Building crews need warm air in winter to dry plaster, thaw materials and keep people working. On a ventilated site they want a portable forced-air propane heater that one person carries, connects to a cylinder and lights. It runs up to ten hours a day in dust and damp, down to -10 °C, and is worked with gloves. It stands on bare floors, often among stacked material, so the air must leave slightly upward. It gets pulled about by its cord.

If the flame dies, the power fails or the heater overheats, the gas must shut. It must then stay shut until someone lights the heater again, even if the power returns at once.

The maker presses sheet steel and machines brass. It has spot welders but no brazing, and assembles by hand with ordinary tools. It plans 50,000 heaters a year.

| Subject | Target or limit |
|---|---|
| Heat, gross | high at least 15 kW; low at most 13 kW |
| Air | at least 400 m³/h |
| Gas supply | propane at 0.7 bar, hose of 8 mm bore |
| Mains | 120 V, 60 Hz, NEMA 5-15 outlet; at most 150 W |
| Gas shut after flame loss | within 90 s |
| Power loss or overheating | gas shuts; relit only by hand |
| Force on any control | at most 40 N |
| Size without cord | 470 x 260 x 410 mm (length, width, height) |
| Mass without hose and cylinder | at most 7 kg |
| Upward pull when lifted | 220 N |
| Pull on the cord | 150 N |
| Air direction | 10 to 15° upward |
| Casing beside the grip | at most 60 °C in 20 °C air |
| Finger safety | a 12 mm finger cannot touch the fan |
| Works cost | at most 60 USD |

**Design reasoning**

**What 15 kW asks of gas and air**

A 1.05 mm jet passes about 1.23 kg/h of propane at 0.7 bar. That gives 1.23 × 50 MJ/kg ÷ 3,600 = 17.1 kW, enough to leave room for losses. With an estimated 465 m³/h of air, or 0.155 kg/s, the mean rise is 17.1 ÷ (0.155 × 1.005) = 110 K. The flame therefore needs a wall of its own, with cool air outside it.

The mechanical cases are the 220 N lift, the 150 N cord pull and the 40 N limit on the controls.

**A hot tube inside a cool barrel**

| Choice | Taken | Alternative | Why it loses |
|---|---|---|---|
| Wall | tube inside a barrel | single wall | the skin would be the flame tube, up to 350 °C at its mouth |
| Barrel diameter | 200 mm | 228 mm, the most that 260 mm allows with 16 mm flanges | 14% more sheet, about 0.2 kg, for no target |
| Barrel build | two pressed halves | rolled tube | the burner would enter from one end, and its gas union would be tightened blind |
| Gas tap | own brass valve | bought combination valve | the maker already machines brass; at 60 USD a bought valve takes too large a share |
| Power loss | solenoid plus a relay in the flame-sensing loop | solenoid alone | after a short dip gas would flow again while the thermocouple is still hot |

The combustion tube has a radius of 83.5 mm. The gap to the shell is 11.7 mm at the nose and under the upper half's sunk side panels, and 15.7 mm in the full barrel. The lap takes 0.6 mm of it, and its rivet heads 1 mm more. Nine spacers hold the tube, and six of them take screws through the shells.

The base is a wedge that tips the barrel by 12.5°. Its sides spread outward toward the floor, and it houses valve, solenoid and wiring, away from the flame.

**Making the flame stay, and lighting it**

The nozzle ends 6 mm behind the flame holder, so its jet draws air through a 30 mm hole. It strikes a 56 mm spreader, which turns it outward and anchors the flame. Twelve 11 mm holes add air, and six outer windows pass most of the tube's air along its wall. The electrode's 2 mm pin stands 33 mm off the axis, so the spark gap is 33 - 1 - 28 = 4 mm.

**One knob for lighting, heat and flame failure**

Pushing the knob 4 mm lifts a sealing disc and lays its armature on a magnet. The heated thermocouple supplies about 20 mV, which holds it there. When the flame dies, the magnet lets go.

The disc closes on a lip 0.3 mm wide and 5.0 mm² in area. A 3 N closing spring presses it at 0.6 MPa, well above the gas's 0.07 MPa. The return spring gives 16 N at rest and 23 N pushed.

Turning the knob 90° leads the gas round an eccentric groove 1.5 mm wide, whose depth at the outlet port falls from about 0.6 to 0.15 mm. It never closes, so turning down does not shut off the gas; whether the flame holds at low heat has to be tested. The spindle's O-ring fills a 1.3 mm gap with a 1.5 mm section, a squeeze of 13%.

**When the fan stops**

The motor's third lead comes from behind its thermal protector and feeds both solenoid and relay. A power cut or a tripped motor therefore shuts the solenoid and also breaks the 20 mV loop. The limit switch on the combustion tube sits in the same loop. In each case the disc shuts and stays shut until the knob is pushed.

**Moving the air without reaching the fingers**

A shaded-pole motor of 85 W is cheap and stays within the power limit. It sits behind the fan, in the incoming cool air. The five-bladed fan is 182 mm across. The motor's front hangs on a two-armed bracket and its back on the rear guard, so the guard does two jobs. The guard's 3 mm wire rises 12 mm a turn, which leaves 9 mm between wires.

**Carrying it**

The handle stands on top, in line with the barrel. Its grip is 123 mm long and 27.5 mm clear of the barrel, or 26 mm at the small end collars. A separate lower cover lets the grip be hollow without undercuts. Four screws share the lift, 55 N each when it pulls centrally.

**Materials and processes at 50,000 a year**

| Pieces | Material | Process | What it asks of the shape |
|---|---|---|---|
| Shells | DC01, 0.8 mm | press, trim, pierce, powder coat | no undercut; holes after forming |
| Base sides, front panel | DC01, 1.2 and 0.8 mm | emboss, flange, pierce, coat | shallow ribs, sloping walls |
| Rear panel, base cover | DC01, 0.8 mm | stamp, bend, coat | straight folds |
| Combustion tube | 430 stainless, 0.6 mm | pierce flat, roll, rivet | a lap seam |
| Flame holder | 430 stainless, 0.8 mm | draw, pierce | a rounded cup corner |
| Spacers, nozzle bracket | 430 stainless | progressive die | one bend radius each; the die overbends |
| Flame spreader | 304 stainless, 1 mm | progressive die | the same |
| Valve and motor brackets | galvanised steel, 1.5 and 3 mm | progressive die | the same |
| Fan | aluminium 5052, 1.2 mm | blank, twist, trim, balance | equal blades |
| Guard | steel wire, 5 and 3 mm | bend, resistance weld, zinc plate | wires that cross and touch |
| Handle, grip cover; knob | PA6-GF30; PA6 | injection mould | draft, even walls |
| Board case and lid | flame-retardant ABS | injection mould | the same |
| Valve body | brass CW617N | hot forge, machine | one flat parting |
| Nozzle, seat, spindle, cap, barb | brass C360 | turn from bar | stock hexagons and diameters |
| Gas tubes | copper, 6 x 0.8 mm | cut, bend | one 15 mm radius |
| Return spring | 304 stainless | coil | closed ends |
| Circuit board | FR4 | etch, solder | mains kept apart from the 20 mV loop |

Cost decides the grades of the stainless sheet. Nickel-free 430 serves wherever it can, and 304 only for the spreader, at about 700 °C. With no brazing in the shop, the gas tubes join by olives and nuts.

**Bought parts**

Motor, solenoid valve, magnet unit, thermocouple, limit switch, electrode, piezo igniter, rocker switch, cord with gland, grommets and fasteners are bought.

**Building it from the floor up**

1. Rivet the base; fit earth stud, cord and switch.
2. Build the valve on its bracket and screw it in; add barb, feed tube and solenoid.
3. Rivet the combustion tube, weld on spacers and flame holder, and add nozzle, electrode and sensors.
4. Hook the burner tube through the lower shell, lay in the burner, connect it, and screw the trough to the base. Test for leaks while the joints can still be reached.
5. Fit igniter and blower, then wire the board.
6. Close the upper shell; add handle, base cover and knob.

**Check against the brief**

| Target | Verdict |
|---|---|
| High heat | met by calculation, 17.1 kW against 15 kW |
| Low heat | missed in the worst case, above 13 kW with a dry spindle and the deepest groove; estimated at 11.2 kW with grease, to be tested |
| Air | to be tested; estimated at 465 m³/h |
| Gas and mains connections | met: barb for hose of 8 mm bore, NEMA 5-15 plug |
| Power | met: 85 W motor + 10 W solenoid = 95 W, which leaves 55 W of the 150 W for the relay |
| Shut within 90 s | to be tested; estimated at 60 s |
| Relit only by hand | met by the circuit; to be proved on samples |
| Control force | to be tested; the knob is estimated at 35 N |
| Size | met, 417 x 232 x 367 mm within 470 x 260 x 410 mm |
| Mass | met, 5.9 kg of the 7 kg allowed |
| Lift, cord pull | to be tested |
| Air direction | met, 12.5° (10 to 15°) |
| Casing temperature | to be tested |
| Finger safety | to be tested |
| Ten-hour days, cold, dust, damp, gloves | to be tested |
| Cost | not costed; served by the own valve, 430 steel and shaded-pole motor; all parts and labour must be priced before release |

These weak spots remain:

- Low heat depends on grease sealing the spindle's play. Dry, it is estimated at 13.0 kW, and above the limit with the deepest groove that the tolerance allows. Before release the groove must become narrower, by an amount to be worked out for that worst case, and the flame must still hold at the lower heat; its depth must stay, because the inlet strainer's gauze passes grit of up to 0.15 mm. The model still has the 1.5 mm wide groove.
- The largest opening at the guard's edge is about 11 mm, close to the test finger. If the finger forces its way through, the guard's outer turn must move closer to the rim. The flame holder's 26 mm windows are unguarded, but lie 190 mm inside the outlet.
- The rear handle screws' points come within about 3.5 mm of the fan's tips. The tolerances of shells, motor bracket and fan must be added up against that gap; if they can close it, the handle's floor under the screw heads must be thicker.
- A blade's first vibration is estimated near 160 Hz, close to three times the 50 Hz running speed. The blades' necks must be stiffened to move it clear, and the running fan then tested for resonance.
- There is no air switch; a blocked fan relies on the motor's protector or the limit switch. Before release a test at high heat with the fan held still must show that they shut the gas before flame or hot casing can burn anyone; if they don't, an air switch must go into the supply of solenoid and relay, at some cost.
- Ten lock nuts on the shells need a spanner held on them, and spanner room at the first earth nut is unproved; a trial build must settle it.

design.py (build123d, millimetres) builds the pieces and their assembly, and ends with product, the parts list, where each made piece names the folder of its shop programs. Its other words: bodies: what moves as one, the first standing still; joins: how the copies of a body hold; joints: a tree, each at 0 in the pose drawn; holds_by: the pair that keeps a setting, or hand, or load; stops: copies that meet at the end of a range; followers: pushed along until they touch; springs: their two ends; cables: drawn only; order: each copy with the way it comes from, and how far; show: about six seconds of the product at work; set: formed after fitting; along: threaded on before the wire is fixed; yearly: how many are made in a year; spec: the ratings, loads, sizes and flows of such a product; turn: leaves its place by turning; aside: pushed off its place meanwhile; tolerances: datums, sizes and fits that matter, by piece. Part 1 of 3:

FILE: design.py
"""Forced-air propane construction heater: 11 to 17 kW at 0.7 bar, about 465 m3/h of air, 120 V."""
from functools import cache
from math import acos, atan, cos, degrees, hypot, radians, sin, tan

from build123d import *


# Sheet and fasteners
T, SIDE_T, BEND_R, EMBOSS_R = 0.8, 1.2, 0.8, 1.2
PILOT = {2.9: 2.2, 3.5: 2.6, 4.2: 3.2}
CLEAR = {3: 3.4, 3.5: 4, 4: 4.5, 4.2: 4.8}
LOCK = {3: (3.2, 6, 0.4), 4: (4.3, 8, 0.5), 8: (8.4, 15, 0.8)}  # serrated washers
RIVET_D, RIVET_HOLE, HEX_CHAMFER = 3.2, 3.4, 0.4

# Barrel: x runs along its axis and is 0 at the outlet; angles count from the top toward the knob's side
TILT = 12.5
BARREL_R, NOSE_R, LENGTH, RIM = 100, 96, 383, 2.4
STEP_X, STEP_L, BLEND = -62, 8, 5
FLANGE, LIP, ROOT_R = 16, 5.5, 1.6
PANEL_X, PANEL_ANGLES, RAMP = (-119, -334), (30, 36), 10
SEAM_X = (-21, -105, -228, -351)
GROMMET_X, GROMMET_D = (-226, -338, -250), (16, 10, 10)  # for the thermocouple's, the motor's and the spark's leads
RISER_X, PASS_D, PASS_GROOVE = -270, 32, 2.3  # the burner tube rises through the middle of a grommet
EAR_D, EAR_EDGE = 18, 5.5  # ears on the rear rim take the guard's screws

# Handle: a leg's x counts outward from its inner face
HANDLE_X, GRIP_L, GRIP_Z, GRIP_R, COLLAR_L, COLLAR_H = -217, 123, 144.5, 17, 1, 1.5
STRIP_L, STRIP_Z, PAD_L, PAD_PITCH, PAD_Z = 101, 163.5, 17, 25.5, 134.5
HEAD_Z, HEAD_R, HEAD_L, LEG_W, LEG_SPREAD, LEG_LEAN, LEG_CHAMFER = 149, 20.5, 30.5, 79, 18, 8.5, (6.5, 12.5)
POCKET_X, POCKET_W, POCKET_Y, POCKET_Z, HANDLE_SCREW_Y = 9.5, 14, 20, 100, 28
HANDLE_WALL, DRAFT, ROOT_FILLET = 2.5, 0.6, 0.8
GRIP_PLAY = 0.4  # at each end of the grip cover; with the leg's draft it clears a gate vestige of 0.5

# Base: on a side, x is the barrel's and y runs up to 0 at the flange
BASE_X, BASE_H, SPLAY, LEAN = (-170.5, -353.5), 127.5, 20.5, 6
SEAT_ANGLE, SEAT_W, SEAT_SCREW, SEAT_X = 41.5, 13, 7, (-184, -340)
FRONT_RIVETS, REAR_RIVETS, COVER_SCREW_X, EDGE, TAB = (-60.5, -108.5), (-40.5, -64.5), (-202.5, -322), 6, 13
SIDE_RIB_X, SIDE_RIB_UP, RIB_W, RIB_H = (-189, -341), 14, 5, 2.5
FRONT_TOP, FRONT_RIBS = -39, ((-49, 108), (-111.5, 172))
KNOB_AT, BARB_X, PEAR_R, BEAD_W, BEAD_H, RECESS = (-291, -36), 38.5, (31.5, 19), 5, 3, 4.8
BRACKET_X, BRACKET_Y = 45.5, 23.5
IGNITER_AT, SWITCH_AT, BOARD_AT, EARTH_AT = (-243, -70), (-271, -71), (-313, -45), (-267, -47)  # on the far side
REAR_Y, REAR_FLANGE, COVER_Y, GLAND_AT = (-74.5, -5), 150, (-194, -1.5), (-10, -50)
CORD_D, NECK_D, SWITCH_HOLE, ROCK = 7.8, 16, (13.1, 19.4), 20
PLUG_W, PLUG_PITCH = 24, (12.7, 11.9)  # NEMA 5-15P: from blade to blade, and from the blades to the earth pin

TUBE_R, TUBE_T, TUBE_X, TUBE_SEAM, LAP = 83.5, 0.6, (-19, -200), 240, 7
TUBE_RIVET_X = [x - step for x in (-56.5, -114, -171.5) for step in (0, 9.5)]
SPACER_X, SPACER_W = (-83, -141), 20
HOLDER_X, HOLDER_PLAY, AIR_D, AIR_RING, AIR_HOLE, WINDOW_R, WEB = -190, 0.4, 30, 43, 11, (52, 78), 12
SPREADER_D, SPREADER_H, SPREADER_T = 56, 12, 1
BRIDGE_H, BRIDGE_T, BRIDGE_SCREW, PROBE, PROBE_HOLE, ELECTRODE_SCREW = 16, 1.2, 57, 33, 8.4, 12
JET_D, NOZZLE_AF, NOZZLE_HEX, NOZZLE_BORE = 1.05, 14, 16, (3, 23)  # the jet passes 1.23 kg/h
LIMIT_X, LIMIT_SCREW, CLIP_SCREW, CLIP_LOOP = -171, 12, -13, (-7.5, 0, 3.3)

# Fan
MOUNT_ANGLE, MOUNT_SCREW_X = 128, -333
MOUNT_T, ARM_W, FOOT_W = 3, 30, 14
FOOT_R = ((BARREL_R - T) ** 2 - (FOOT_W / 2) ** 2) ** 0.5
MOTOR_D, MOTOR_L, MOTOR_SCREW_R, SHAFT_D, SHAFT_L, SHAFT_FLAT = 84, 60, 26, 6, 20, 2.2
SHAFT_SEAT, SHAFT_END = 3, 13  # the fan is centred on a plain seat behind the thread
FAN_R, FAN_T, BLADES, BLADE_ANGLE, CAMBER, NECK, NECK_W = 91, 1.2, 5, 25, 14, (15.5, 32), 20
FAN_BORE = (SHAFT_D + 0.04, SHAFT_FLAT + 0.05)
SPOKE_D, SPOKE_EYE, SPOKE_L, SPOKE_SPREAD, SPIRAL_D, SPIRAL_R, LAST_TURN = 5, 5.5, 72.5, 24, 3, range(46, 88, 6), 252
TIP_L, TIP_W, TIP_T, TIP_HOLE = 12, 9.8, 2, 5  # a spoke's flattened ends, tapped M4
EYE_WASHER, FAN_WASHER = (4.3, 15, 1.25), (6.4, 30, 1.5)
MOUNT_X = T + TIP_T + MOTOR_L + MOUNT_T - LENGTH

# Valve: depths count down from the body's top face
BRACKET_T, STANDOFF_D, STANDOFF_L, STANDOFF_Y = 1.5, 4.2, 5, 8
LUG_X, LUG_THREAD, BODY_R, BODY_L, STOCK = 12.5, 7.5, 11, 86, 1
BORE_D, BORE_L, REAMED_L, THROAT_D, CHAMBER, CHAMBER_D, CHAMBER_END = 10, 40, 31, 7, 44, 11, 65
SEAT, SEAT_BORE, SEAT_LIP, SEAT_FLANGE = 45, 5, 0.3, 1
CROSS, CROSS_END, CROSS_L, TEST_D, TEST_L, INLET_D, INLET_L = 51.5, 52, 48, 8, 8, 7, 16
OUTLET, OUTLET_X, OUTLET_D, SECTOR_R, SECTOR_L, PIN_AT, PIN_D, PIN_HOLE = 20, -25, 3, 9, 9.5, 3, 3, 2.97
PUSH, TURN, SPINDLE_L, GROOVE, GROOVE_D = 4, 90, 24, 11, 7.4  # the O-ring is squeezed by 13%
FLAT_L, FLAT_DEPTH, FLAT_ANGLE, METER_W, METER_DEPTH = 9.5, 1.5, 225, 1.5, (0.15, 1)
STEM_D, STEM_L, STEM_FLAT, STEM_GRIP, D_SPRING_L, D_SPRING_T = 6, 25.5, 1.5, 10, 8, 0.3  # 6 mm D-shaft
LASH, DISC_L, MAGNET, CONTACT = 0.5, 3, 56, 84
KNOB_D, KNOB_H, KNOB_WALL, KNOB_RIBS, HEX_AF, BARB_HEX, BARB_BORE, BARB_HOLE = 29, 17, 2.5, 12, 18, (6.2, 10.2), 4.5, 15
BARB = [(11, BARB_HEX[1]), (11, 12.5), (8, 13.5), (8, 21), (9, 21.5), (8, 24.5), (9, 25), (7.6, 28.5)]  # for hose of 8 mm bore
VALVE_DOWN = RECESS + SIDE_T + STANDOFF_L
SPINDLE_D = BORE_D - 0.05
METER_D, METER_AT = SPINDLE_D - sum(METER_DEPTH), Rot(Z=180 - TURN) * Pos((METER_DEPTH[1] - METER_DEPTH[0]) / 2)
RETURN_SPRING, DISC_SPRING = (8.8, 0.9, BORE_L - SEAT_FLANGE - SPINDLE_L), (5.2, 0.4, MAGNET - SEAT - DISC_L)  # outside, wire, fitted length

# Gas line: 6 mm tube with olives DIN 3862 and male nuts DIN 3871, in ports DIN 3854 (M10 x 1, 24 degree cone)
PIPE_D, PIPE_WALL, PIPE_R, FEED_Y = 6, 0.8, 15, -100
PORT_D, PORT_THREAD, PORT_L, MOUTH_D, SOCKET = 10, 7, 9, 7.5, (6.2, 14)
OLIVE_D, OLIVE_END, NUT_AF, NUT_L, NUT_HEX = 8, 6.6, 10, 9, 4
PROBE_D, CAP_D, CAP_L, CAP_HEX, CAP_THREAD, WASHER_D, NOZZLE_L, BARB_L = 8, 16, 20, 7, 14, 14, 10, 13
NOZZLE_STUD, CAP_STUD, BARB_STUD = (PROBE_D, NOZZLE_L, 0, 0), (CAP_D, CAP_L, 2, 2), (PORT_D, BARB_L, 0, 2)
SOLENOID_AT, SOLENOID_PORT, SOLENOID_SCREWS = (-216, -28), (22, 17), ((-15, -15), (5, 5))
CONE, TAPER = tan(radians(31)), tan(radians(78))  # depth over radius of a drill's point and of an olive's cone
OLIVE_CONE = [(MOUTH_D, 0), (SOCKET[0], (SOCKET[0] - MOUTH_D) / 2 * TAPER)]
OLIVE_PROUD = (OLIVE_D - MOUTH_D) / 2 * TAPER  # from a cone's mouth to the olive's middle

# Circuit board: terminals for mains, motor, solenoid and, 6 mm apart from them, the thermocouple's loop
BOARD_SIZE, BOARD_HOLES, BOARD_UP, CASE_WALL = (56, 44, 1.6), ((-21, -17), (8.5, -17)), 6, 2
HEADROOM = 17.4  # the relay stands 15.7 over the board and the terminals 13.8
CASE_H = BOARD_UP + BOARD_SIZE[2] + HEADROOM
TERMINAL_Y, POLES = 15, [x + 5.08 * k for x, count in ((-23.5, 2), (-12.2, 3), (4.2, 2), (18.4, 2)) for k in range(count)]

ADD, SUB, KEEP = Mode.ADD, Mode.SUBTRACT, Mode.INTERSECT
ON = (Align.CENTER, Align.CENTER, Align.MIN)


def polar(r, angle):
    return Vector(r * cos(radians(angle)), r * sin(radians(angle)))


def slope(angle):
    return tan(radians(angle))


def at(place, *point):
    return (place * Pos(*point)).position


def way(place, *direction):
    return at(place, *direction) - place.position


def around(angle, x, r):
    """A place on the barrel, z outward."""
    return Rot(X=angle) * Pos(x, 0, r)


def above_floor(x, up):
    """A point on a base side, so far from its bottom edge."""
    rise = slope(TILT) / cos(radians(SPLAY))
    return x, (BASE_X[0] - x) * rise - BASE_H + up * hypot(1, rise)


# Places, in the barrel's frame
FLIP, FORWARD = Rot(X=180), Plane.YZ.location
CORNER = polar(BARREL_R + SIDE_T / 2, SEAT_ANGLE - 90) - polar(SEAT_SCREW, SEAT_ANGLE)
SEAT_BEND = 90 - SEAT_ANGLE + SPLAY
NEAR = Pos(0, -CORNER.X, CORNER.Y) * Rot(X=90 - SPLAY) * Pos(Z=SIDE_T / 2)  # outer face, z outward
FAR = Pos(0, CORNER.X, CORNER.Y) * Rot(X=90 + SPLAY) * Pos(Z=-SIDE_T / 2)  # outer face, z inward
FRONT = Pos(BASE_X[0], 0, CORNER.Y) * FORWARD
REAR = Plane((BASE_X[1], 0, CORNER.Y), (0, -1, 0), (-cos(radians(SPLAY)), 0, slope(LEAN))).location
COVER = Pos(BASE_X[0], 0, at(NEAR, 0, -BASE_H, -SIDE_T).Z) * Rot(Y=TILT + 90) * FORWARD
BARREL = Pos(Z=-(Rot(Y=-TILT) * COVER).position.Z) * Rot(Y=-TILT)
PEAR = Pos(KNOB_AT) * Rot(Z=180 - LEAN)
VALVE = NEAR * PEAR * Pos(Z=-VALVE_DOWN)
SOLENOID, IGNITER, SWITCH = FAR * Pos(*SOLENOID_AT, SIDE_T), FAR * Pos(IGNITER_AT) * FLIP, FAR * Pos(SWITCH_AT) * FLIP * Rot(Z=90)
CASE = FAR * Pos(*BOARD_AT, SIDE_T)
BOARD = CASE * Pos(Z=BOARD_UP)
GLAND, EARTH = REAR * Pos(GLAND_AT), FAR * Pos(*EARTH_AT, SIDE_T)
TAGS = [EARTH * Pos(Z=z) * Rot(Z=a) for z, a in ((0, 300), (4.5, 110), (5.3, 20))]  # cord, motor, igniter
HOLDER = Pos(HOLDER_X) * FORWARD
BRIDGE = HOLDER * Pos(Z=-T - BRIDGE_H) * FLIP  # the nozzle bracket's back, z rearward
LIMIT, CLIP = around(0, LIMIT_X, TUBE_R), BRIDGE * Pos(CLIP_SCREW)
MOUNT = Pos(MOUNT_X) * FORWARD
MOTOR = MOUNT * Pos(Z=-MOUNT_T)
FAN = MOTOR * Pos(Z=SHAFT_L + FAN_WASHER[2] + FAN_T / 2)
GUARD = MOTOR * Pos(Z=-MOTOR_L) * Rot(Y=180)
PLUG = BARREL.inverse() * Pos(-400, 110, PLUG_W / 2) * Rot(Z=90)

# Ports, z out of the mouth
VALVE_PORT, TEST_PORT = Pos(OUTLET_X, 0, -OUTLET) * Rot(Y=-90), Pos(CROSS_END, 0, -CROSS) * Rot(Y=90)
SOLENOID_IN, SOLENOID_OUT = (Rot(Z=a) * Pos(SOLENOID_PORT[0], 0, SOLENOID_PORT[1]) * Rot(Y=90) for a in (270, 180))
PORTS = [VALVE * VALVE_PORT, SOLENOID * SOLENOID_IN, SOLENOID * SOLENOID_OUT, BRIDGE * Pos(Z=NOZZLE_HEX)]
ENDS = [at(port, 0, 0, -SOCKET[1]) for port in PORTS]
FEED_RUN = [ENDS[0], at(PORTS[0], 0, 0, SOLENOID_AT[0] - PORTS[0].position.X),
            at(FAR, SOLENOID_AT[0], FEED_Y, SIDE_T + SOLENOID_PORT[1]), ENDS[1]]
BURNER_RUN = [ENDS[2], Vector(RISER_X, ENDS[2].Y, ENDS[2].Z), Vector(RISER_X, 0, 0), ENDS[3]]
PASS = around(180 - degrees(atan(ENDS[2].Y / ENDS[2].Z)), RISER_X, BARREL_R)

# Fasteners, under their heads
SEAM_SCREWS = [Pos(x, side * ((NOSE_R if x > STEP_X else BARREL_R) + FLANGE / 2), T) for side in (-1, 1) for x in SEAM_X]
HANDLE_SCREWS = [Pos(HANDLE_X + end * (GRIP_L / 2 + POCKET_X), side * HANDLE_SCREW_Y, POCKET_Z) for end in (1, -1) for side in (-1, 1)]
GRIP_BOSSES = [Pos(end * 1.5 * PAD_PITCH, 0, GRIP_Z) for end in (1, -1)]
SPACERS = [around(a, x, 0) for x in SPACER_X for a in (0, 120, 240)] + [around(a, SPACER_X[0], 0) for a in (60, 180, 300)]
SPACER_SCREWS = [place * Pos(Z=BARREL_R) for place in SPACERS[:6]]
SEAT_SCREWS = [around(180 + side * SEAT_ANGLE, x, BARREL_R + SIDE_T) for side in (-1, 1) for x in SEAT_X]
MOUNT_SCREWS = [around(side * MOUNT_ANGLE, MOUNT_SCREW_X, BARREL_R) for side in (1, -1)]
MOTOR_SCREWS = [Rot(Z=a) * Pos(MOTOR_SCREW_R) for a in (90, 210, 330)]
SPOKE_TIPS = [Rot(Z=side * SPOKE_SPREAD) * Pos(SPOKE_L, side * SPOKE_EYE) for side in (1, -1)]
RIM_SCREWS = [GUARD * p * tip * Pos(-TIP_HOLE, 0, TIP_T + T) for p in MOTOR_SCREWS for tip in SPOKE_TIPS]
EARS = [p * Pos(EAR_D / 2 - EAR_EDGE) for p in RIM_SCREWS]
LOCK_NUTS = [p * Pos(Z=FOOT_R - MOUNT_T - BARREL_R) * FLIP for p in MOUNT_SCREWS] + [p * Pos(Z=-2 * T) * FLIP for p in SEAM_SCREWS]
LUGS, STANDOFFS = [Pos(side * LUG_X) for side in (-1, 1)], [Pos(0, side * STANDOFF_Y) for side in (-1, 1)]
VALVE_LOCKS = [VALVE * p * Pos(Z=z) for places, z in ((LUGS, BRACKET_T), (STANDOFFS, STANDOFF_L + SIDE_T)) for p in places]
MOTOR_LOCKS = [face * p for face in (MOUNT, GUARD * Pos(Z=SPOKE_D + EYE_WASHER[2])) for p in MOTOR_SCREWS]
SOLENOID_LOCKS = [SOLENOID * Pos(*p, -SIDE_T) * FLIP for p in SOLENOID_SCREWS]
TUBE_RIVETS = [around(TUBE_SEAM, x, TUBE_R + TUBE_T + 0.02) for x in TUBE_RIVET_X]
LIMIT_SCREWS = [LIMIT * Pos(side * LIMIT_SCREW, 0, 0.5) for side in (-1, 1)]
SMALL_TABS = [SWITCH * Pos(x, 0, -17.1) * FLIP * Rot(Z=90) for x in (-3.5, 3.5)]
LIMIT_TABS = [LIMIT * Pos(0, side * 15, 8) * Rot(X=-side * 90) for side in (-1, 1)]
LARGE_TABS = [SOLENOID * Pos(-27, y, 55) for y in (3, -3)]
GROMMETS = [around(180, x, BARREL_R) for x in GROMMET_X]
SIDE_RIVETS = [(BASE_X[0] - EDGE, y) for y in FRONT_RIVETS] + [(BASE_X[1] + y * slope(LEAN) + EDGE, y) for y in REAR_RIVETS]
SIDE_SCREWS = [above_floor(x, EDGE) for x in COVER_SCREW_X]
BASE_RIVETS, COVER_SCREWS = ([place for p in spots for place in (NEAR * Pos(p), FAR * Pos(p) * FLIP)] for spots in (SIDE_RIVETS, SIDE_SCREWS))


# Features that several pieces share
def rod(d, z0, z1, places=((0, 0),), mode=ADD):
    with Locations(*places), Locations((0, 0, (z0 + z1) / 2)):
        Cylinder(d / 2, abs(z1 - z0), mode=mode)


def holes(d, places=((0, 0),), depth=4):
    rod(d, 2, -depth, places, SUB)


def turned(profile, place=Pos(), mode=ADD):
    """Revolves the points (diameter, z) about the place's z."""
    with BuildSketch(Plane.XZ) as half:
        Polygon((0, profile[0][1]), *[(d / 2, z) for d, z in profile if d], (0, profile[-1][1]), align=None)
    revolve((place * half.sketch).faces(), Axis(place), mode=mode)


def drilled(place, *steps):
    """A stepped hole; each step is diameter, depth and the slope of its floor."""
    for d, depth, point in steps:
        turned([(d, 1), (d, -depth), (0, -depth - d / 2 * point)], place, SUB)


def d_hole(d, flat):
    with BuildSketch() as section:
        Circle(d / 2)
        split(bisect_by=Plane.YZ.offset(-flat))
    return section.sketch


def hexagon(af, z0, z1):
    """A hexagon with chamfered corners."""
    with BuildPart() as bar:
        with BuildSketch(Plane.XY.offset(z0)):
            RegularPolygon(af / 2, 6, major_radius=False)
        extrude(amount=z1 - z0)
        turned([(af - 1, z0), (af + 4, z0 + 2.5 * HEX_CHAMFER), (af + 4, z1 - 2.5 * HEX_CHAMFER), (af - 1, z1)], mode=KEEP)
    add(bar.part)


def folded(points, t, r, plane=Plane.XZ):
    """The section of a sheet whose middle runs through the points, bent to the inside radius r."""
    with BuildSketch(plane) as section:
        with BuildLine():
            FilletPolyline(*points, radius=r + t / 2)
        trace(line_width=t)
    return section.sketch


def hat(half, t, width, r):
    """A strip that is folded alike on both sides of x = 0."""
    half = [Vector(p) for p in half]
    extrude(folded([(-p.X, p.Y) for p in half[::-1]] + half, t, r), width / 2, both=True)


def flange(a, b, angle, leg, t=T, r=BEND_R):
    """Folds a flange down from the edge a-b, which has the sheet on its left and its top face at z = 0."""
    along = (b - a).normalized()
    with BuildSketch(Plane(a, along.cross(Vector(0, 0, 1)), -along)) as section:
        with BuildLine():
            bend = JernArc((0, -t / 2), (1, 0), r + t / 2, -angle)
            PolarLine(bend @ 1, leg - (r + t) * slope(angle / 2), -angle)
        trace(line_width=t)
    extrude(section.sketch, (b - a).length, dir=along)


# Barrel
def barrel_plan(grow, inset):
    """Half of the barrel's plan with its step, wider by grow and offset inward by inset."""
    x = STEP_X - inset * tan(atan((BARREL_R - NOSE_R) / STEP_L) / 2)
    nose, main = NOSE_R + grow - inset, BARREL_R + grow - inset
    with BuildSketch() as plan:
        Polygon((-RIM, 0), (-RIM, nose), (x, nose), (x - STEP_L, main), (RIM - LENGTH, main), (RIM - LENGTH, 0), align=None)
        fillet(plan.vertices().sort_by(Axis.X)[2:4], BLEND)
    return plan.sketch


def sunk_panel(inset):
    """What a panel takes out of the upper shell's side: it lies level with the nose, between ramps."""
    (front, rear), high = PANEL_X, 2 * BARREL_R - NOSE_R
    top, low = polar(BARREL_R, 90 - PANEL_ANGLES[0]), polar(NOSE_R, 90 - PANEL_ANGLES[1])
    with BuildPart() as panel:
        with BuildSketch():
            Polygon((front + RAMP, high), (rear - RAMP, high), (rear + RAMP, NOSE_R), (front - RAMP, NOSE_R), align=None)
            offset(amount=inset, kind=Kind.INTERSECTION)
        revolve(axis=Axis.X)
        with BuildSketch(Plane.YZ):
            Polygon(top * 3 - low * 2, low * 2 - top, (low.X, -RAMP), (2 * high, -RAMP), (2 * high, high), align=None)
            offset(amount=inset, kind=Kind.INTERSECTION)
        extrude(amount=-LENGTH, mode=KEEP)
        fillet([e for e in panel.edges() if hypot(e.center().Y, e.center().Z) < high - 2 and e.center().Z > 0], BLEND + inset)
    return panel.part

@cache
def shell_form(inset, upper):
    """The solid under a half shell's outer (inset 0) or inner (inset T) face, between the rims."""
    with BuildPart() as form:
        revolve(barrel_plan(0, inset), Axis.X, 180)
        if upper:
            panel = sunk_panel(inset)
            add([panel, panel.mirror(Plane.XZ)], mode=SUB)
            fillet([e for e in form.edges(Select.NEW) if hypot(e.center().Y, e.center().Z) > BARREL_R - inset - 0.01], BLEND - inset)
        with BuildSketch(Plane.XY.offset(T - inset)):
            add(barrel_plan(FLANGE, inset))
            mirror(about=Plane.XZ)
        extrude(amount=-FLANGE)
        level = [e for e in form.edges() if abs(e.center().Z - T + inset) < 0.01 and abs(e.center().X + LENGTH / 2) < LENGTH / 2 - 2 * RIM]
        fillet([e for e in level if abs(e.center().Y) < BARREL_R + 1], ROOT_R + inset)
        fillet([e for e in level if abs(e.center().Y) > BARREL_R + 1], ROOT_R + T - inset)
    return form.part

def rim_forms(inset):
    """The solids under the two ends, which are rolled inward."""
    with BuildPart() as ends:
        for r, place in ((NOSE_R, Pos(-RIM) * FORWARD), (BARREL_R, Pos(RIM - LENGTH) * FORWARD * FLIP)):
            with BuildSketch(Plane(place * Plane.XZ.location)):
                RectangleRounded(2 * (r - inset), 2 * (RIM - inset), RIM - inset - 0.2)
                Rectangle(r, RIM, align=Align.MIN, mode=KEEP)
            revolve(axis=Axis.X, revolution_arc=180)
    return ends.part


def half_shell(upper):
    with BuildPart() as shell:
        add(rim_forms(0))
        add(rim_forms(T), mode=SUB)
        with BuildPart(mode=SUB):
            rod(2 * (NOSE_R - RIM), 0, -LENGTH, [FORWARD])
            holes(EAR_D, EARS if upper else [FLIP * p for p in EARS])
        split(bisect_by=Plane.XY.offset(T + 2 * ROOT_R))
        with BuildPart():
            add(shell_form(0, upper))
            add(shell_form(T, upper), mode=SUB)
            split(bisect_by=Plane.XY.offset(T - LIP))
    return shell.part


def shell_holes(upper):
    """Diameters and places of the round holes in a half shell."""
    both = [(d, [p for p in places if (p.position.Z > 0) == upper]) for d, places in ((CLEAR[3.5], SPACER_SCREWS), (CLEAR[4], RIM_SCREWS))]
    if upper:
        return [*both, (CLEAR[4], SEAM_SCREWS), (PILOT[4.2], [p * Pos(Z=-4) for p in HANDLE_SCREWS])]
    grommets = [(d, [place]) for d, place in zip(GROMMET_D, GROMMETS)]
    return [*both, (PILOT[3.5], SEAT_SCREWS), (CLEAR[4], SEAM_SCREWS + MOUNT_SCREWS), *grommets, (PASS_D, [PASS])]


def make_upper_shell():
    with BuildPart() as shell:
        add(half_shell(True))
        for d, places in shell_holes(True):
            holes(d, places)
    return shell.part


def make_lower_shell():
    with BuildPart() as shell:
        add(FLIP * half_shell(False))
        with BuildSketch():  # its flanges lie inside the upper shell's lips
            add(barrel_plan(FLANGE, ROOT_R + T + 0.2))
            mirror(about=Plane.XZ)
            Rectangle(3 * LENGTH, 2 * BARREL_R + RIM)
        extrude(amount=2 * BARREL_R, both=True, mode=KEEP)
        for d, places in shell_holes(False):
            holes(d, places)
    return shell.part


# Handle
def arch(r, spread):
    """A leg seen along the grip: a round head on straight flanks."""
    touch, foot = polar(r, spread) + (0, HEAD_Z), NOSE_R - RAMP
    wide = touch.X + (touch.Y - foot) * slope(spread)
    with BuildSketch(Plane.YZ) as outline:
        with BuildLine():
            Polyline((-touch.X, touch.Y), (-wide, foot), (wide, foot), touch)
            ThreePointArc(touch, (0, HEAD_Z + r), (-touch.X, touch.Y))
        make_face()
    return outline.sketch


@cache
def leg_form(inset, rear):
    """A leg before its saddle is cut (inset 0), or the room inside it."""
    face = Plane(Pos(HEAD_L, 0, HEAD_Z) * Rot(Y=-LEG_LEAN) * FORWARD).offset(-inset)
    with BuildPart() as leg:
        extrude(arch(HEAD_R - inset, LEG_SPREAD), 2 * HEAD_L, dir=(1, 0, 0))
        split(bisect_by=face, keep=Keep.BOTTOM)
        outer, share = leg.faces().sort_by(Axis.X)[-1], 1 - inset / 16
        chamfer(outer.edges().sort_by(Axis.Z)[1:], LEG_CHAMFER[0] * share, LEG_CHAMFER[1] * share, reference=outer)
        if not inset:
            fillet([e for e in leg.edges() if e.center().X > 1 and abs((e % 0.5).X) < 0.3 and e.center().Z > NOSE_R], 3)
        if rear:  # its head ends in a round boss
            extrude(arch(HEAD_R - 0.7 - inset, 1), 2 * HEAD_L, dir=(1, 0, 0))
            split(bisect_by=face, keep=Keep.BOTTOM)
        for z, draft in [(POCKET_Z, DRAFT)] if inset else [(GRIP_Z, DRAFT), (GRIP_Z, -DRAFT)]:
            split(bisect_by=Plane(Pos(inset, 0, z) * Rot(Y=draft) * FORWARD))
        with BuildSketch(Plane.XY.offset(POCKET_Z - inset)):
            with Locations(*[(POCKET_X - inset, side * (POCKET_Y + 20.5)) for side in (-1, 1)]):
                RectangleRounded(POCKET_W - 0.5 + 4 * inset, 40 + 2 * inset, 1.5 + inset)
        extrude(amount=HEAD_Z + HEAD_R - POCKET_Z, taper=-DRAFT, mode=SUB)
        if inset:
            for side in (-1, 1):
                turned([(9, POCKET_Z), (8.4, NOSE_R - RAMP)], Pos(POCKET_X, side * HANDLE_SCREW_Y), SUB)
    return Rot(Z=180 * rear) * Pos(GRIP_L / 2) * leg.part


def grip_room():
    """The grip's upper half is hollow from below, round two screw bosses."""
    with BuildPart() as room:
        extrude(arch(GRIP_R - HANDLE_WALL, 1), GRIP_L, both=True)
        with BuildSketch(Plane.XZ), Locations((0, GRIP_Z)):
            Trapezoid(GRIP_L - 1, STRIP_Z - HANDLE_WALL - GRIP_Z, 89, align=ON[1:])
        extrude(amount=GRIP_R, both=True, mode=KEEP)
        for place in GRIP_BOSSES:
            turned([(7, 0), (7.5, GRIP_R)], place, SUB)
            turned([(PILOT[3.5] + 0.3, 0), (PILOT[3.5], GRIP_R - 1)], place)
    return room.part


def make_handle():
    with BuildPart() as handle:
        extrude(Pos(GRIP_L / 2 - COLLAR_L) * arch(GRIP_R + COLLAR_H, 1), 2 * COLLAR_L, dir=(1, 0, 0))
        extrude(arch(GRIP_R, 1), GRIP_L / 2, dir=(1, 0, 0))
        fillet(handle.edges(Select.NEW).filter_by_position(Axis.Z, NOSE_R, LENGTH), COLLAR_H - 0.1)
        mirror(about=Plane.YZ)
        split(bisect_by=Plane.XY.offset(GRIP_Z))
        with Locations((0, 0, STRIP_Z)):  # flat strip on top, two grooves at each end
            Box(STRIP_L, GRIP_R, GRIP_R, align=ON, mode=SUB)
            with Locations(*[(end * (STRIP_L / 2 + x), 0, 0.6) for end in (-1, 1) for x in (3, 6.5)]):
                Box(1.8, GRIP_R, GRIP_R, align=ON, mode=SUB)
        add([leg_form(0, False), leg_form(0, True)])
        add([leg_form(HANDLE_WALL, False), leg_form(HANDLE_WALL, True), grip_room()], mode=SUB)
        rod(2 * BARREL_R, -LENGTH, LENGTH, [FORWARD], SUB)
        Box(LENGTH, LEG_W, LENGTH, mode=KEEP)
        for place in HANDLE_SCREWS:
            turned([(CLEAR[4.2] + 0.2, 0), (CLEAR[4.2], -8)], Pos(-HANDLE_X) * place, SUB)
    return handle.part


def cover_room():
    with BuildPart() as room:
        rod(2 * (GRIP_R - HANDLE_WALL), -GRIP_L, GRIP_L, [FORWARD])
        for place in GRIP_BOSSES:
            turned([(11, 0), (11.6, -GRIP_R)], Pos(Z=-GRIP_Z) * place, SUB)
            fillet(room.edges(Select.NEW), ROOT_FILLET)
    return room.part


def make_grip_cover():
    """The grip's lower half, with four finger pads; its seam lies at z = 0."""
    end = GRIP_L / 2 - GRIP_PLAY
    with BuildPart() as cover:
        rod(2 * (GRIP_R + COLLAR_H), GRIP_L / 2 - COLLAR_L, end, [FORWARD])
        rod(2 * GRIP_R, 0, end, [FORWARD])
        fillet(cover.edges(Select.NEW), COLLAR_H - 0.1)
        mirror(about=Plane.YZ)
        with BuildPart(mode=SUB):
            with Locations((0, 0, PAD_Z - GRIP_Z - GRIP_R)), GridLocations(PAD_PITCH, 0, 4, 1):
                Box(PAD_L, 2 * GRIP_R, GRIP_R, align=ON)
            rod(2 * GRIP_R - 1.4, -end, end, [FORWARD], SUB)
        add(cover_room(), mode=SUB)
        split(bisect_by=Plane.XY, keep=Keep.BOTTOM)
        for place in GRIP_BOSSES:  # screw wells
            turned([(CLEAR[3.5], 0), (CLEAR[3.5], -HANDLE_WALL), (7.4, -HANDLE_WALL), (7.9, -GRIP_R - 1)], Pos(Z=-GRIP_Z) * place, SUB)
    return cover.part


# Base
def emboss_rib(a, b, t=T):
    a, b = Vector(a), Vector(b)
    place, length = Plane((a + b) / 2, b - a).location, (b - a).length
    wave = folded([(-RIB_W, 0), (-RIB_W / 2, 0), (0, RIB_H), (RIB_W / 2, 0), (RIB_W, 0)], t, EMBOSS_R, Plane.YZ)
    with BuildPart() as rib:
        extrude(wave, length / 2, dir=(1, 0, 0))
        revolve(Pos(length / 2) * wave.face().split(Plane.XZ), Axis((length / 2, 0, 0), (0, 0, 1)), 180)
        mirror(about=Plane.YZ)
    with BuildSketch(place) as slot:
        SlotCenterToCenter(length, 2 * RIB_W - 1)
    extrude(slot.sketch, -t, mode=SUB)
    add(place * Pos(Z=-t / 2) * rib.part)


def side_sheet(extra=0):
    """A base side before it is trimmed: flange and rib."""
    with BuildPart() as sheet:
        section = folded([(-BASE_H - TAB, 0), (0, 0), polar(SEAT_W + extra, SEAT_BEND)], SIDE_T, ROOT_R, Plane.YZ)
        extrude(Pos(BASE_X[0] + TAB, 0, -SIDE_T / 2) * section, BASE_X[0] - BASE_X[1] + 3 * TAB, dir=(-1, 0, 0))
        emboss_rib(*[above_floor(x, SIDE_RIB_UP) for x in SIDE_RIB_X], SIDE_T)
    return sheet.part


def pear(inset):
    big, small = (r - inset for r in PEAR_R)
    angle = degrees(acos((big - small) / BARB_X))
    with BuildSketch() as outline:
        with BuildLine():
            head = CenterArc((0, 0), big, angle, 360 - 2 * angle)
            tail = CenterArc((BARB_X, 0), small, -angle, 2 * angle)
            Line(head @ 1, tail @ 0)
            Line(tail @ 1, head @ 0)
        make_face()
    return outline.face()


def recess_sheet(extra=0):
    """The near side's sheet: the recess lies inside a raised bead."""
    wall = [(-2, 0), (0, 0), (BEAD_W / 2, BEAD_H), (BEAD_W + RECESS / 4, -RECESS), (2 * BEAD_W + 1, -RECESS)]
    with BuildPart() as sheet:
        add(side_sheet(extra))
        extrude(PEAR * pear(-1.5), SIDE_T, dir=(0, 0, -1), mode=SUB)
        sweep(PEAR * Pos(-PEAR_R[0], 0, -SIDE_T / 2) * folded(wall, SIDE_T, EMBOSS_R), PEAR * pear(0).outer_wire())
        extrude(PEAR * Pos(Z=-RECESS) * pear(2 * BEAD_W), SIDE_T, dir=(0, 0, -1))
    return sheet.part


def side_holes(near):
    """Diameters and places of the round holes in a base side, z outward."""
    both = [(RIVET_HOLE, [Pos(p) for p in SIDE_RIVETS]),
            (CLEAR[3.5], [Pos(p) for p in SIDE_SCREWS] + [NEAR.inverse() * p for p in SEAT_SCREWS[:2]])]
    if near:
        floor = PEAR * Pos(Z=-RECESS)
        return both + [(STEM_D + 2, [floor]), (BARB_HOLE, [floor * Pos(BARB_X)]), (CLEAR[3], [floor * p for p in STANDOFFS]),
                       (CLEAR[3.5], [PEAR * Pos(BRACKET_X, side * BRACKET_Y) for side in (-1, 1)])]
    return both + [(CLEAR[4], [Pos(EARTH_AT)] + [Pos(SOLENOID_AT) * Pos(p) for p in SOLENOID_SCREWS]),
                   (CLEAR[3], [Pos(BOARD_AT) * Pos(p) for p in BOARD_HOLES]), (NECK_D + 0.3, [Pos(IGNITER_AT)])]


def trim_side(near):
    front, rear = BASE_X
    with BuildSketch() as outline:
        Polygon((front, TAB), (rear, TAB), (rear, 0), (rear - BASE_H * slope(LEAN), -BASE_H), (front, -BASE_H), align=None)
        Polygon((front, TAB), (-LENGTH, TAB), above_floor(-LENGTH, 0), (front, -BASE_H), align=None, mode=KEEP)
        fillet(outline.vertices().sort_by(Axis.Y)[:2], 2.5)
    extrude(outline.sketch, 2 * SEAT_W, both=True, mode=KEEP)
    for d, places in side_holes(near):
        holes(d, places, 2)


def make_near_side():
    with BuildPart() as side:
        add(recess_sheet())
        trim_side(True)
    return side.part


def make_far_side():
    with BuildPart() as side:
        add(side_sheet())
        trim_side(False)
        with Locations(SWITCH_AT):
            Box(*SWITCH_HOLE, 4, mode=SUB)
        mirror(about=Plane.XY, mode=Mode.REPLACE)
    return side.part


def tray(place, y0, y1, short0, short1, leg=TAB):
    """A panel between the base's sides, from y0 to y1; its two flanges stop short of the ends."""
    normal = way(place.inverse() * NEAR, 0, 0, 1)
    angle = degrees(acos(normal.Z))
    reach = normal.dot(at(place.inverse() * NEAR, 0, 0, -SIDE_T)) - (BEND_R + T) * (1 - normal.Z)

    def edge(y):
        return Vector((reach - normal.Y * y) / abs(normal.X), y)

    with BuildPart() as panel:
        with BuildSketch():
            Polygon((0, y0), edge(y0), edge(y1), (0, y1), align=None)
        extrude(amount=-T)
        flange(edge(y0 + short0), edge(y1 - short1), angle, leg)
        mirror(about=Plane.YZ)
    return panel.part


def front_sheet(extra=0):
    with BuildPart() as sheet:
        add(tray(FRONT, COVER.position.Z - CORNER.Y + 0.2 - extra, FRONT_TOP + extra, 0, 0, TAB + extra))
        for y, length in FRONT_RIBS:
            emboss_rib((-length / 2, y), (length / 2, y))
    return sheet.part


def make_front_panel():
    with BuildPart() as panel:
        add(front_sheet())
        split(bisect_by=Plane(FRONT.inverse() * COVER), keep=Keep.BOTTOM)
        holes(RIVET_HOLE, [FRONT.inverse() * p for p in BASE_RIVETS[:4]])
    return panel.part


def make_rear_panel():
    with BuildPart() as panel:
        add(tray(REAR, *REAR_Y, 3.5, 0, TAB - 2))
        flange(Vector(-REAR_FLANGE / 2, REAR_Y[0]), Vector(REAR_FLANGE / 2, REAR_Y[0]), 90, TAB + 2)  # takes a pull on the cord
        holes(2 * BARREL_R + 4, [(0, -CORNER.Y)], 1)
        holes(RIVET_HOLE, [REAR.inverse() * p for p in BASE_RIVETS[4:]])
        holes(NECK_D + 0.3, [GLAND_AT])
    return panel.part


def make_base_cover():
    with BuildPart() as cover:
        add(tray(COVER, *COVER_Y, TAB + 3, TAB + 3))
        holes(PILOT[3.5], [COVER.inverse() * p for p in COVER_SCREWS])
    return cover.part


# Burner
def tube_line():
    """The middle of the tube's sheet, seam on top: it is rolled round, runs out straight and folds onto its own start."""
    r, leave = TUBE_R - TUBE_T / 2, 16
    top = r + TUBE_T + 0.02
    kink = (r - top * cos(radians(leave))) / sin(radians(leave))
    with BuildLine() as line:
        roll = CenterArc((0, 0), r, 90 - degrees(LAP / r), 360 - leave + degrees(LAP / r))
        FilletPolyline(roll @ 1, (kink, top), (-LAP, top), radius=10.5)
    return line.wire()


def make_combustion_tube():
    with BuildPart() as tube:
        with BuildSketch(around(TUBE_SEAM, TUBE_X[1], 0) * FORWARD):
            trace(tube_line().edges(), TUBE_T)
        extrude(amount=TUBE_X[0] - TUBE_X[1], dir=(1, 0, 0))
        holes(RIVET_HOLE, TUBE_RIVETS)
        holes(PILOT[2.9], LIMIT_SCREWS)
    return tube.part


def make_spacer():
    r, foot = BARREL_R - 1.5 * T, 70
    with BuildPart() as spacer:
        hat([polar(r, 87), polar(r, 80.5), *[polar(TUBE_R + T / 2, foot) + polar(s, foot - 90) for s in (-5, 5)]], T, SPACER_W, 2 * T)
        holes(PILOT[3.5], [(0, 0, r)])
    return spacer.part


def holder_form(inset, depth):
    with BuildPart() as form:
        rod(2 * (TUBE_R - TUBE_T - inset) - HOLDER_PLAY, -inset, -depth - inset)
        fillet(form.edges().sort_by(Axis.Z)[-1], 4 * T - inset)
    return form.part


def holder_holes():
    return [(AIR_D, [Pos()]), (AIR_HOLE, [Pos(polar(AIR_RING, a)) for a in range(15, 360, 30)]),
            (PROBE_HOLE, [Pos(PROBE), Pos(-PROBE)]), (PILOT[3.5], [Pos(BRIDGE_SCREW), Pos(-BRIDGE_SCREW)])]


def air_windows():
    """Six windows pass most of the fan's air round the flame, along the tube's wall."""
    with BuildSketch() as windows:
        Circle(WINDOW_R[1])
        Circle(WINDOW_R[0], mode=SUB)
        with PolarLocations(0, 3):
            Rectangle(2 * TUBE_R, WEB, mode=SUB)
        fillet(windows.vertices(), 4)
    return windows.sketch


def make_flame_holder():
    with BuildPart() as holder:
        add(holder_form(0, HOLDER_X - TUBE_X[1]))
        add(holder_form(T, HOLDER_X - TUBE_X[1]), mode=SUB)
        for d, places in holder_holes():
            holes(d, places)
        extrude(air_windows(), -T, mode=SUB)
    return holder.part


def make_flame_spreader():
    t, x = SPREADER_T, SPREADER_D / 2 + 4
    with BuildPart() as spreader:
        hat([(x, -t / 2), (x, t / 2 - SPREADER_H), (x + 13, t / 2 - SPREADER_H)], t, 10, 1.5 * t)
        rod(SPREADER_D, 0, -t)
    return spreader.part


def make_nozzle_bracket():
    t, x = BRIDGE_T, BRIDGE_SCREW - 9
    with BuildPart() as bracket:
        hat([(x, -t / 2), (x, t / 2 - BRIDGE_H), (BRIDGE_SCREW + 6, t / 2 - BRIDGE_H)], t, 18, 1.5 * t)
        holes(PROBE_HOLE, [(-PROBE, 0), (0, 0), (PROBE, 0)])
        holes(PILOT[3.5], [(PROBE - ELECTRODE_SCREW, 0), (CLIP_SCREW, 0)])
        holes(CLEAR[3.5], [(-BRIDGE_SCREW, 0), (BRIDGE_SCREW, 0)], BRIDGE_H)
    return bracket.part


def port(place, bore, depth):
    """DIN 3854 for 6 mm tube: the thread, the olive's cone and the socket for the tube's end."""
    drilled(place, (PORT_D, PORT_THREAD, 0), (PORT_D - 1, PORT_L, 0), (*SOCKET, 0), (bore, depth, CONE))
    turned(OLIVE_CONE, place * Pos(Z=-PORT_L), SUB)


def stud(d, length, nose, relief):
    """Points (diameter, z) of a fine thread, from its tip to a shoulder at z = 0."""
    core = d - 1.4
    tip = [(core, -length), *[(core, nose - length)] * (nose > 0), (d, nose + 0.7 - length)]
    return tip + ([(d, -relief), (core, -relief), (core, 0)] if relief else [(d, 0)])


def make_nozzle():
    with BuildPart() as nozzle:
        hexagon(NOZZLE_AF, 0, NOZZLE_HEX)
        turned(stud(*NOZZLE_STUD))
        port(Pos(Z=NOZZLE_HEX), *NOZZLE_BORE)
        holes(JET_D, depth=NOZZLE_L)
    return nozzle.part

# Gas line
def tube_path(run):
    with BuildLine() as path:
        FilletPolyline(*[p - run[0] for p in run], radius=PIPE_R)
    return path.wire()


def gas_tube(run):
    path = tube_path(run)
    with BuildPart() as tube:
        with BuildSketch(Plane(path @ 0, z_dir=path % 0)):
            Circle(PIPE_D / 2)
            Circle(PIPE_D / 2 - PIPE_WALL, mode=SUB)
        sweep(path=path)
    return tube.part


def make_feed_tube():
    return gas_tube(FEED_RUN)


def make_burner_tube():
    return gas_tube(BURNER_RUN)

# Valve
def valve_forging():
    """Barrels on a web, parted at y = 0, with stock on the faces that are milled."""
    def barrel(profile, place):  # its ends are cones, for draft
        (d0, z0), (d1, z1) = profile[0], profile[-1]
        turned([(0, z0 + d0 / 7), *profile, (0, z1 - d1 / 7)], place)

    with BuildPart() as body:
        barrel([(2 * BODY_R, STOCK), (2 * BODY_R, -BODY_L - STOCK)], Pos())
        barrel([(17, STOCK), (17, -INLET_L), (13, -INLET_L - 4), (13, -CROSS - 6)], Pos(BARB_X))
        barrel([(12, STOCK), (12, -CROSS_END)], TEST_PORT)
        barrel([(16, STOCK), (16, OUTLET_X)], VALVE_PORT)
        for lug in LUGS:
            barrel([(9, STOCK + 0.3), (9, -OUTLET + 2)], lug)
        with BuildSketch(Plane.YZ):
            Polygon((-1.5, -CROSS), (1.5, -CROSS), (1.5, -4), (0, -3.5), (-1.5, -4), align=None)
        extrude(amount=BARB_X)
    return body.part


def stop_sector():
    with BuildSketch() as sector:
        Circle(SECTOR_R)
        with Locations((-PIN_D / 2, -PIN_D / 2)):
            Rectangle(BODY_R, BODY_R, align=Align.MIN, mode=KEEP)
        fillet(sector.vertices(), 1.5)
    return sector.sketch


def make_valve_body():
    with BuildPart() as body:
        add(valve_forging())
        for face in (Pos(), Pos(Z=-BODY_L) * FLIP, VALVE_PORT, TEST_PORT):
            split(bisect_by=Plane(face), keep=Keep.BOTTOM)
        turned([(CHAMBER_D, 0), (CHAMBER_D, -SECTOR_L), (0, -SECTOR_L - CHAMBER_D / 2 * slope(60))], mode=SUB)  # lead-in for the O-ring
        drilled(Pos(), (BORE_D, REAMED_L, 0), (BORE_D - 0.2, BORE_L, 0), (THROAT_D, CHAMBER, 0))
        drilled(Pos(Z=-BODY_L) * FLIP, (CAP_D, BODY_L - CHAMBER_END - 2, 0), (CAP_D - 1, BODY_L - CHAMBER_END, 0), (CHAMBER_D, BODY_L - CHAMBER, 0))
        extrude(stop_sector(), -SECTOR_L, mode=SUB)
        port(VALVE_PORT, OUTLET_D, -OUTLET_X - 3)
        drilled(Pos(BARB_X), (PORT_D, INLET_L - 2, 0), (PORT_D - 1, INLET_L, CONE), (INLET_D, CROSS - 1, CONE))
        drilled(TEST_PORT, (TEST_D, TEST_L + 1, 0), (TEST_D - 1, CROSS_L, CONE))
        for lug in LUGS:
            drilled(lug, (3, LUG_THREAD, 0), (2.5, LUG_THREAD + 1.5, CONE))
    return body.part


SEAT_PROFILE = [(SEAT_BORE + 2 * SEAT_LIP, 0), (THROAT_D + 0.03, SEAT - CHAMBER), (THROAT_D + 0.03, SEAT - BORE_L),
                (BORE_D - 0.5, SEAT - BORE_L), (BORE_D - 0.5, SEAT - BORE_L + SEAT_FLANGE)]


def make_valve_seat():
    """Pressed into the throat, under the return spring; the disc seals on its raised lip."""
    return make_plain(*SEAT_PROFILE, bore=SEAT_BORE)


SPINDLE_TIP = [(2.4, LASH - SEAT), (3, LASH - SEAT + 0.3), (3, -SPINDLE_L - 10.5), (6, -SPINDLE_L - 9), (6, -SPINDLE_L),
               (SPINDLE_D - 0.6, -SPINDLE_L), (SPINDLE_D, 0.3 - SPINDLE_L)]
SPINDLE_STEM = [(SPINDLE_D, -0.3), (SPINDLE_D - 0.6, 0), (STEM_D, 0), (STEM_D, STEM_L - 0.5), (STEM_D - 1, STEM_L)]


def make_spindle():
    """A flat feeds an eccentric groove, which is shallowest at low; a second groove faces the outlet while the knob is in."""
    with BuildPart() as spindle:
        turned(SPINDLE_TIP + [(SPINDLE_D, -GROOVE - 2), (GROOVE_D, -GROOVE - 2), (GROOVE_D, -GROOVE), (SPINDLE_D, -GROOVE)] + SPINDLE_STEM)
        with BuildSketch(Plane.XY.offset(-OUTLET), Plane.XY.offset(PUSH - OUTLET)), Locations(METER_AT):
            Circle(BORE_D)
            Circle(METER_D / 2, mode=SUB)
        extrude(amount=METER_W / 2, both=True, mode=SUB)
        for angle, r, z, length in ((FLAT_ANGLE, SPINDLE_D / 2 - FLAT_DEPTH, -SPINDLE_L, FLAT_L),  # gas
                                    (180, STEM_FLAT, STEM_L - STEM_GRIP - 1, STEM_L)):  # knob
            with Locations(Rot(Z=angle) * Pos(r + BORE_D / 2, 0, z)):
                Box(BORE_D, BORE_D, length, align=ON, mode=SUB)
        rod(PIN_HOLE, -BORE_D, BORE_D, [Pos(Z=-PIN_AT) * Rot(Y=90)], SUB)
    return spindle.part


def make_valve_bracket():
    t, foot = BRACKET_T, VALVE_DOWN - SIDE_T - BRACKET_T / 2
    with BuildPart() as strip:
        hat([(BRACKET_Y - 7, t / 2), (BRACKET_Y - 7, foot), (BRACKET_Y + 5.5, foot)], t, 3 * BRACKET_X, t)
    with BuildPart() as bracket:
        add(Rot(Z=90) * strip.part)
        with BuildSketch():
            RectangleRounded(2 * LUG_X + 11, 2 * STANDOFF_Y + 12, 1.5)
            RectangleRounded(BRACKET_X + 11.5, 2 * BODY_R + 2, 3, align=(Align.MIN, Align.CENTER))
            with Locations((BRACKET_X, 0)):
                Rectangle(TAB, 3 * BRACKET_Y)
        extrude(amount=VALVE_DOWN, both=True, mode=KEEP)
        holes(STEM_D + 0.6)
        holes(BARB_HOLE, [(BARB_X, 0)])
        holes(CLEAR[3], LUGS)
        holes(STANDOFF_D, STANDOFFS)
        holes(PILOT[3.5] + 0.2, [(BRACKET_X, side * BRACKET_Y, foot) for side in (-1, 1)])
    return bracket.part


def make_magnet_cap():
    with BuildPart() as cap:
        hexagon(HEX_AF, 0, CAP_HEX)
        turned(stud(*CAP_STUD))
        drilled(Pos(Z=CAP_HEX), (PROBE_D, CAP_THREAD, 0), (PROBE_D - 1, CAP_HEX + CAP_L, 0))  # M8 x 1 for the thermocouple
    return cap.part


def make_hose_barb():
    with BuildPart() as barb:
        turned(stud(*BARB_STUD) + [(WASHER_D, 0), (WASHER_D, BARB_HEX[1])] + BARB)
        hexagon(HEX_AF, *BARB_HEX)
        rod(BARB_BORE, -BARB_L, BARB[-1][1], mode=SUB)
    return barb.part


def knob_room():
    """The knob's hollow, round a boss with a D-hole for its spring clip."""
    top = KNOB_H - KNOB_WALL
    with BuildPart() as room:
        turned([(KNOB_D - 4, 0), (KNOB_D - 5, top)])
        turned([(STEM_D + 4.2, top - STEM_GRIP), (STEM_D + 4.6, top)], mode=SUB)
        fillet(room.edges().group_by(Axis.Z)[-1], 1)
        extrude(Pos(Z=top) * d_hole(STEM_D + 2 * D_SPRING_T, STEM_FLAT + D_SPRING_T), -D_SPRING_L)
        turned([(STEM_D + 0.9, top - D_SPRING_L), (STEM_D + 1.1, top - STEM_GRIP)])  # guide
    return room.part


def make_knob():
    with BuildPart() as knob:
        turned([(KNOB_D, 0), (KNOB_D - 1, KNOB_H - 2.5), (KNOB_D - 3, KNOB_H)])
        for place in PolarLocations(KNOB_D / 2 - 0.3, KNOB_RIBS):
            turned([(2.8, 0), (2.4, KNOB_H - 3.6), (1.2, KNOB_H - 3)], place * Rot(Z=180))
        with BuildSketch(Plane.XY.offset(KNOB_H)):
            Circle(3.2)
            Polygon((0, -12.3), (2, -6.3), (-2, -6.3), align=None)  # pointer
        extrude(amount=-0.5, mode=SUB)
        add(knob_room(), mode=SUB)
    return knob.part


def make_spring(outer, wire, length):
    return make_washer(outer - 2 * wire, outer, length)


# Fan
def make_motor_bracket():
    t, reach = MOUNT_T, FOOT_R - 2 * MOUNT_T
    half = [(0, ARM_W / 2), (reach - 2 * t, FOOT_W / 2), (reach, FOOT_W / 2)]
    with BuildPart() as bracket:
        rod(2 * MOTOR_SCREW_R + 14, 0, -t)
        for arm in (Rot(Z=90 + MOUNT_ANGLE), Rot(Z=90 - MOUNT_ANGLE)):
            with BuildSketch(arm):
                Polygon(*[(x, -y) for x, y in half], *half[::-1], align=None)
            extrude(amount=-t)
            flange(at(arm, reach, -FOOT_W / 2), at(arm, reach, FOOT_W / 2), 90, MOUNT_X - MOUNT_SCREW_X + 8, t, t)
        holes(24)
        holes(CLEAR[4], MOTOR_SCREWS + [MOUNT.inverse() * p for p in MOUNT_SCREWS], 2 * t)
    return bracket.part


def blade_sheet():
    """A sector along x: flat in the hub, twisted and fluted in the neck, cambered beyond. A blade's first mode lies near 160 Hz."""
    with BuildPart() as sheet:
        for x, angle, camber in ((0, 0, 0), (NECK[0], 0, 0), (NECK[1], BLADE_ANGLE, CAMBER), (FAN_R + 11, BLADE_ANGLE, CAMBER)):
            half = 0.75 * x + 3
            with BuildSketch(Plane.YZ.offset(x)):
                with BuildLine():
                    Bezier((-half, camber + half * slope(angle)), (0, -camber), (half, camber - half * slope(angle)))
                trace(line_width=FAN_T)
        loft(ruled=True)
    return sheet.part


def blade_sector():
    reach = FAN_R + 10
    with BuildSketch() as sector:
        Polygon((0, 0), *[(reach, side * reach * slope(180 / BLADES)) for side in (-1, 1)], align=None)
    return sector.sketch


def make_fan():
    half = [(0, NECK_W / 2), (NECK[1] + 3, NECK_W / 2), (NECK[1] + 9, 17), (FAN_R, 30)]
    with BuildSketch() as outline:
        with PolarLocations(0, BLADES):
            Polygon(*[(x, -y) for x, y in half], *half[::-1], align=None)
        Circle(FAN_R - 0.01, mode=KEEP)
        fillet(outline.vertices().sort_by_distance((0, 0))[BLADES:], 4)
        fillet(outline.vertices().sort_by_distance((0, 0))[:BLADES], 2)
    with BuildSketch() as hub:
        RegularPolygon(NECK[0], BLADES, major_radius=False, rotation=180)
        add(outline.sketch, mode=KEEP)
    with BuildPart() as blade:
        add(blade_sheet())
        extrude((outline.sketch - hub.sketch).faces().sort_by(Axis.X)[-1], FAN_R, both=True, mode=KEEP)
    with BuildPart() as fan:
        extrude(hub.sketch, FAN_T / 2, both=True)
        with PolarLocations(0, BLADES):
            add(blade.part)
        extrude(d_hole(*FAN_BORE), FAN_T, both=True, mode=SUB)
    return fan.part


def bent_wire(line, d):
    with BuildPart() as wire:
        with BuildSketch(Plane(line @ 0, z_dir=line % 0)):
            Circle(d / 2)
        sweep(path=line)
    return wire.part


def spoke_line(length):
    with BuildLine() as hairpin:
        eye = CenterArc((0, 0), SPOKE_EYE, 90 + SPOKE_SPREAD, 180 - 2 * SPOKE_SPREAD)
        PolarLine(eye @ 0, length, SPOKE_SPREAD)
        PolarLine(eye @ 1, length, -SPOKE_SPREAD)
    return hairpin.wire()


def make_guard_spoke():
    """Its eye is screwed to the motor, its flattened tips to the shells' rim."""
    blend = 1.2 * SPOKE_D
    with BuildPart() as end:
        with BuildSketch(Plane.YZ.offset(-TIP_L - blend)):
            Circle(SPOKE_D / 2)
        with BuildSketch(Plane.YZ.offset(-TIP_L), Plane.YZ), Locations((0, (TIP_T - SPOKE_D) / 2)):
            Rectangle(TIP_W, TIP_T)
        loft(ruled=True)
        holes(4, [(-TIP_HOLE, 0)])
    with BuildPart() as spoke:
        add(bent_wire(spoke_line(SPOKE_L - TIP_L - blend), SPOKE_D))
        add([tip * end.part for tip in SPOKE_TIPS])
    return spoke.part


def spiral_line():
    """Half turns of rising radius; the last turn runs round the axis and ends on a spoke."""
    with BuildLine() as spiral:
        for k, r in enumerate(SPIRAL_R):
            CenterArc(polar(-SPIRAL_R.step / 2, 180 * k), r, 180 * k, 180)
        CenterArc((0, 0), SPIRAL_R[-1] + SPIRAL_R.step / 2, 180 * len(SPIRAL_R), LAST_TURN)
    return spiral.wire()


def make_guard_spiral():
    return bent_wire(spiral_line(), SPIRAL_D)


# Electrics
def make_circuit_board():
    with BuildPart() as board:
        Box(*BOARD_SIZE, align=ON)
        holes(3.2, BOARD_HOLES)
    return board.part
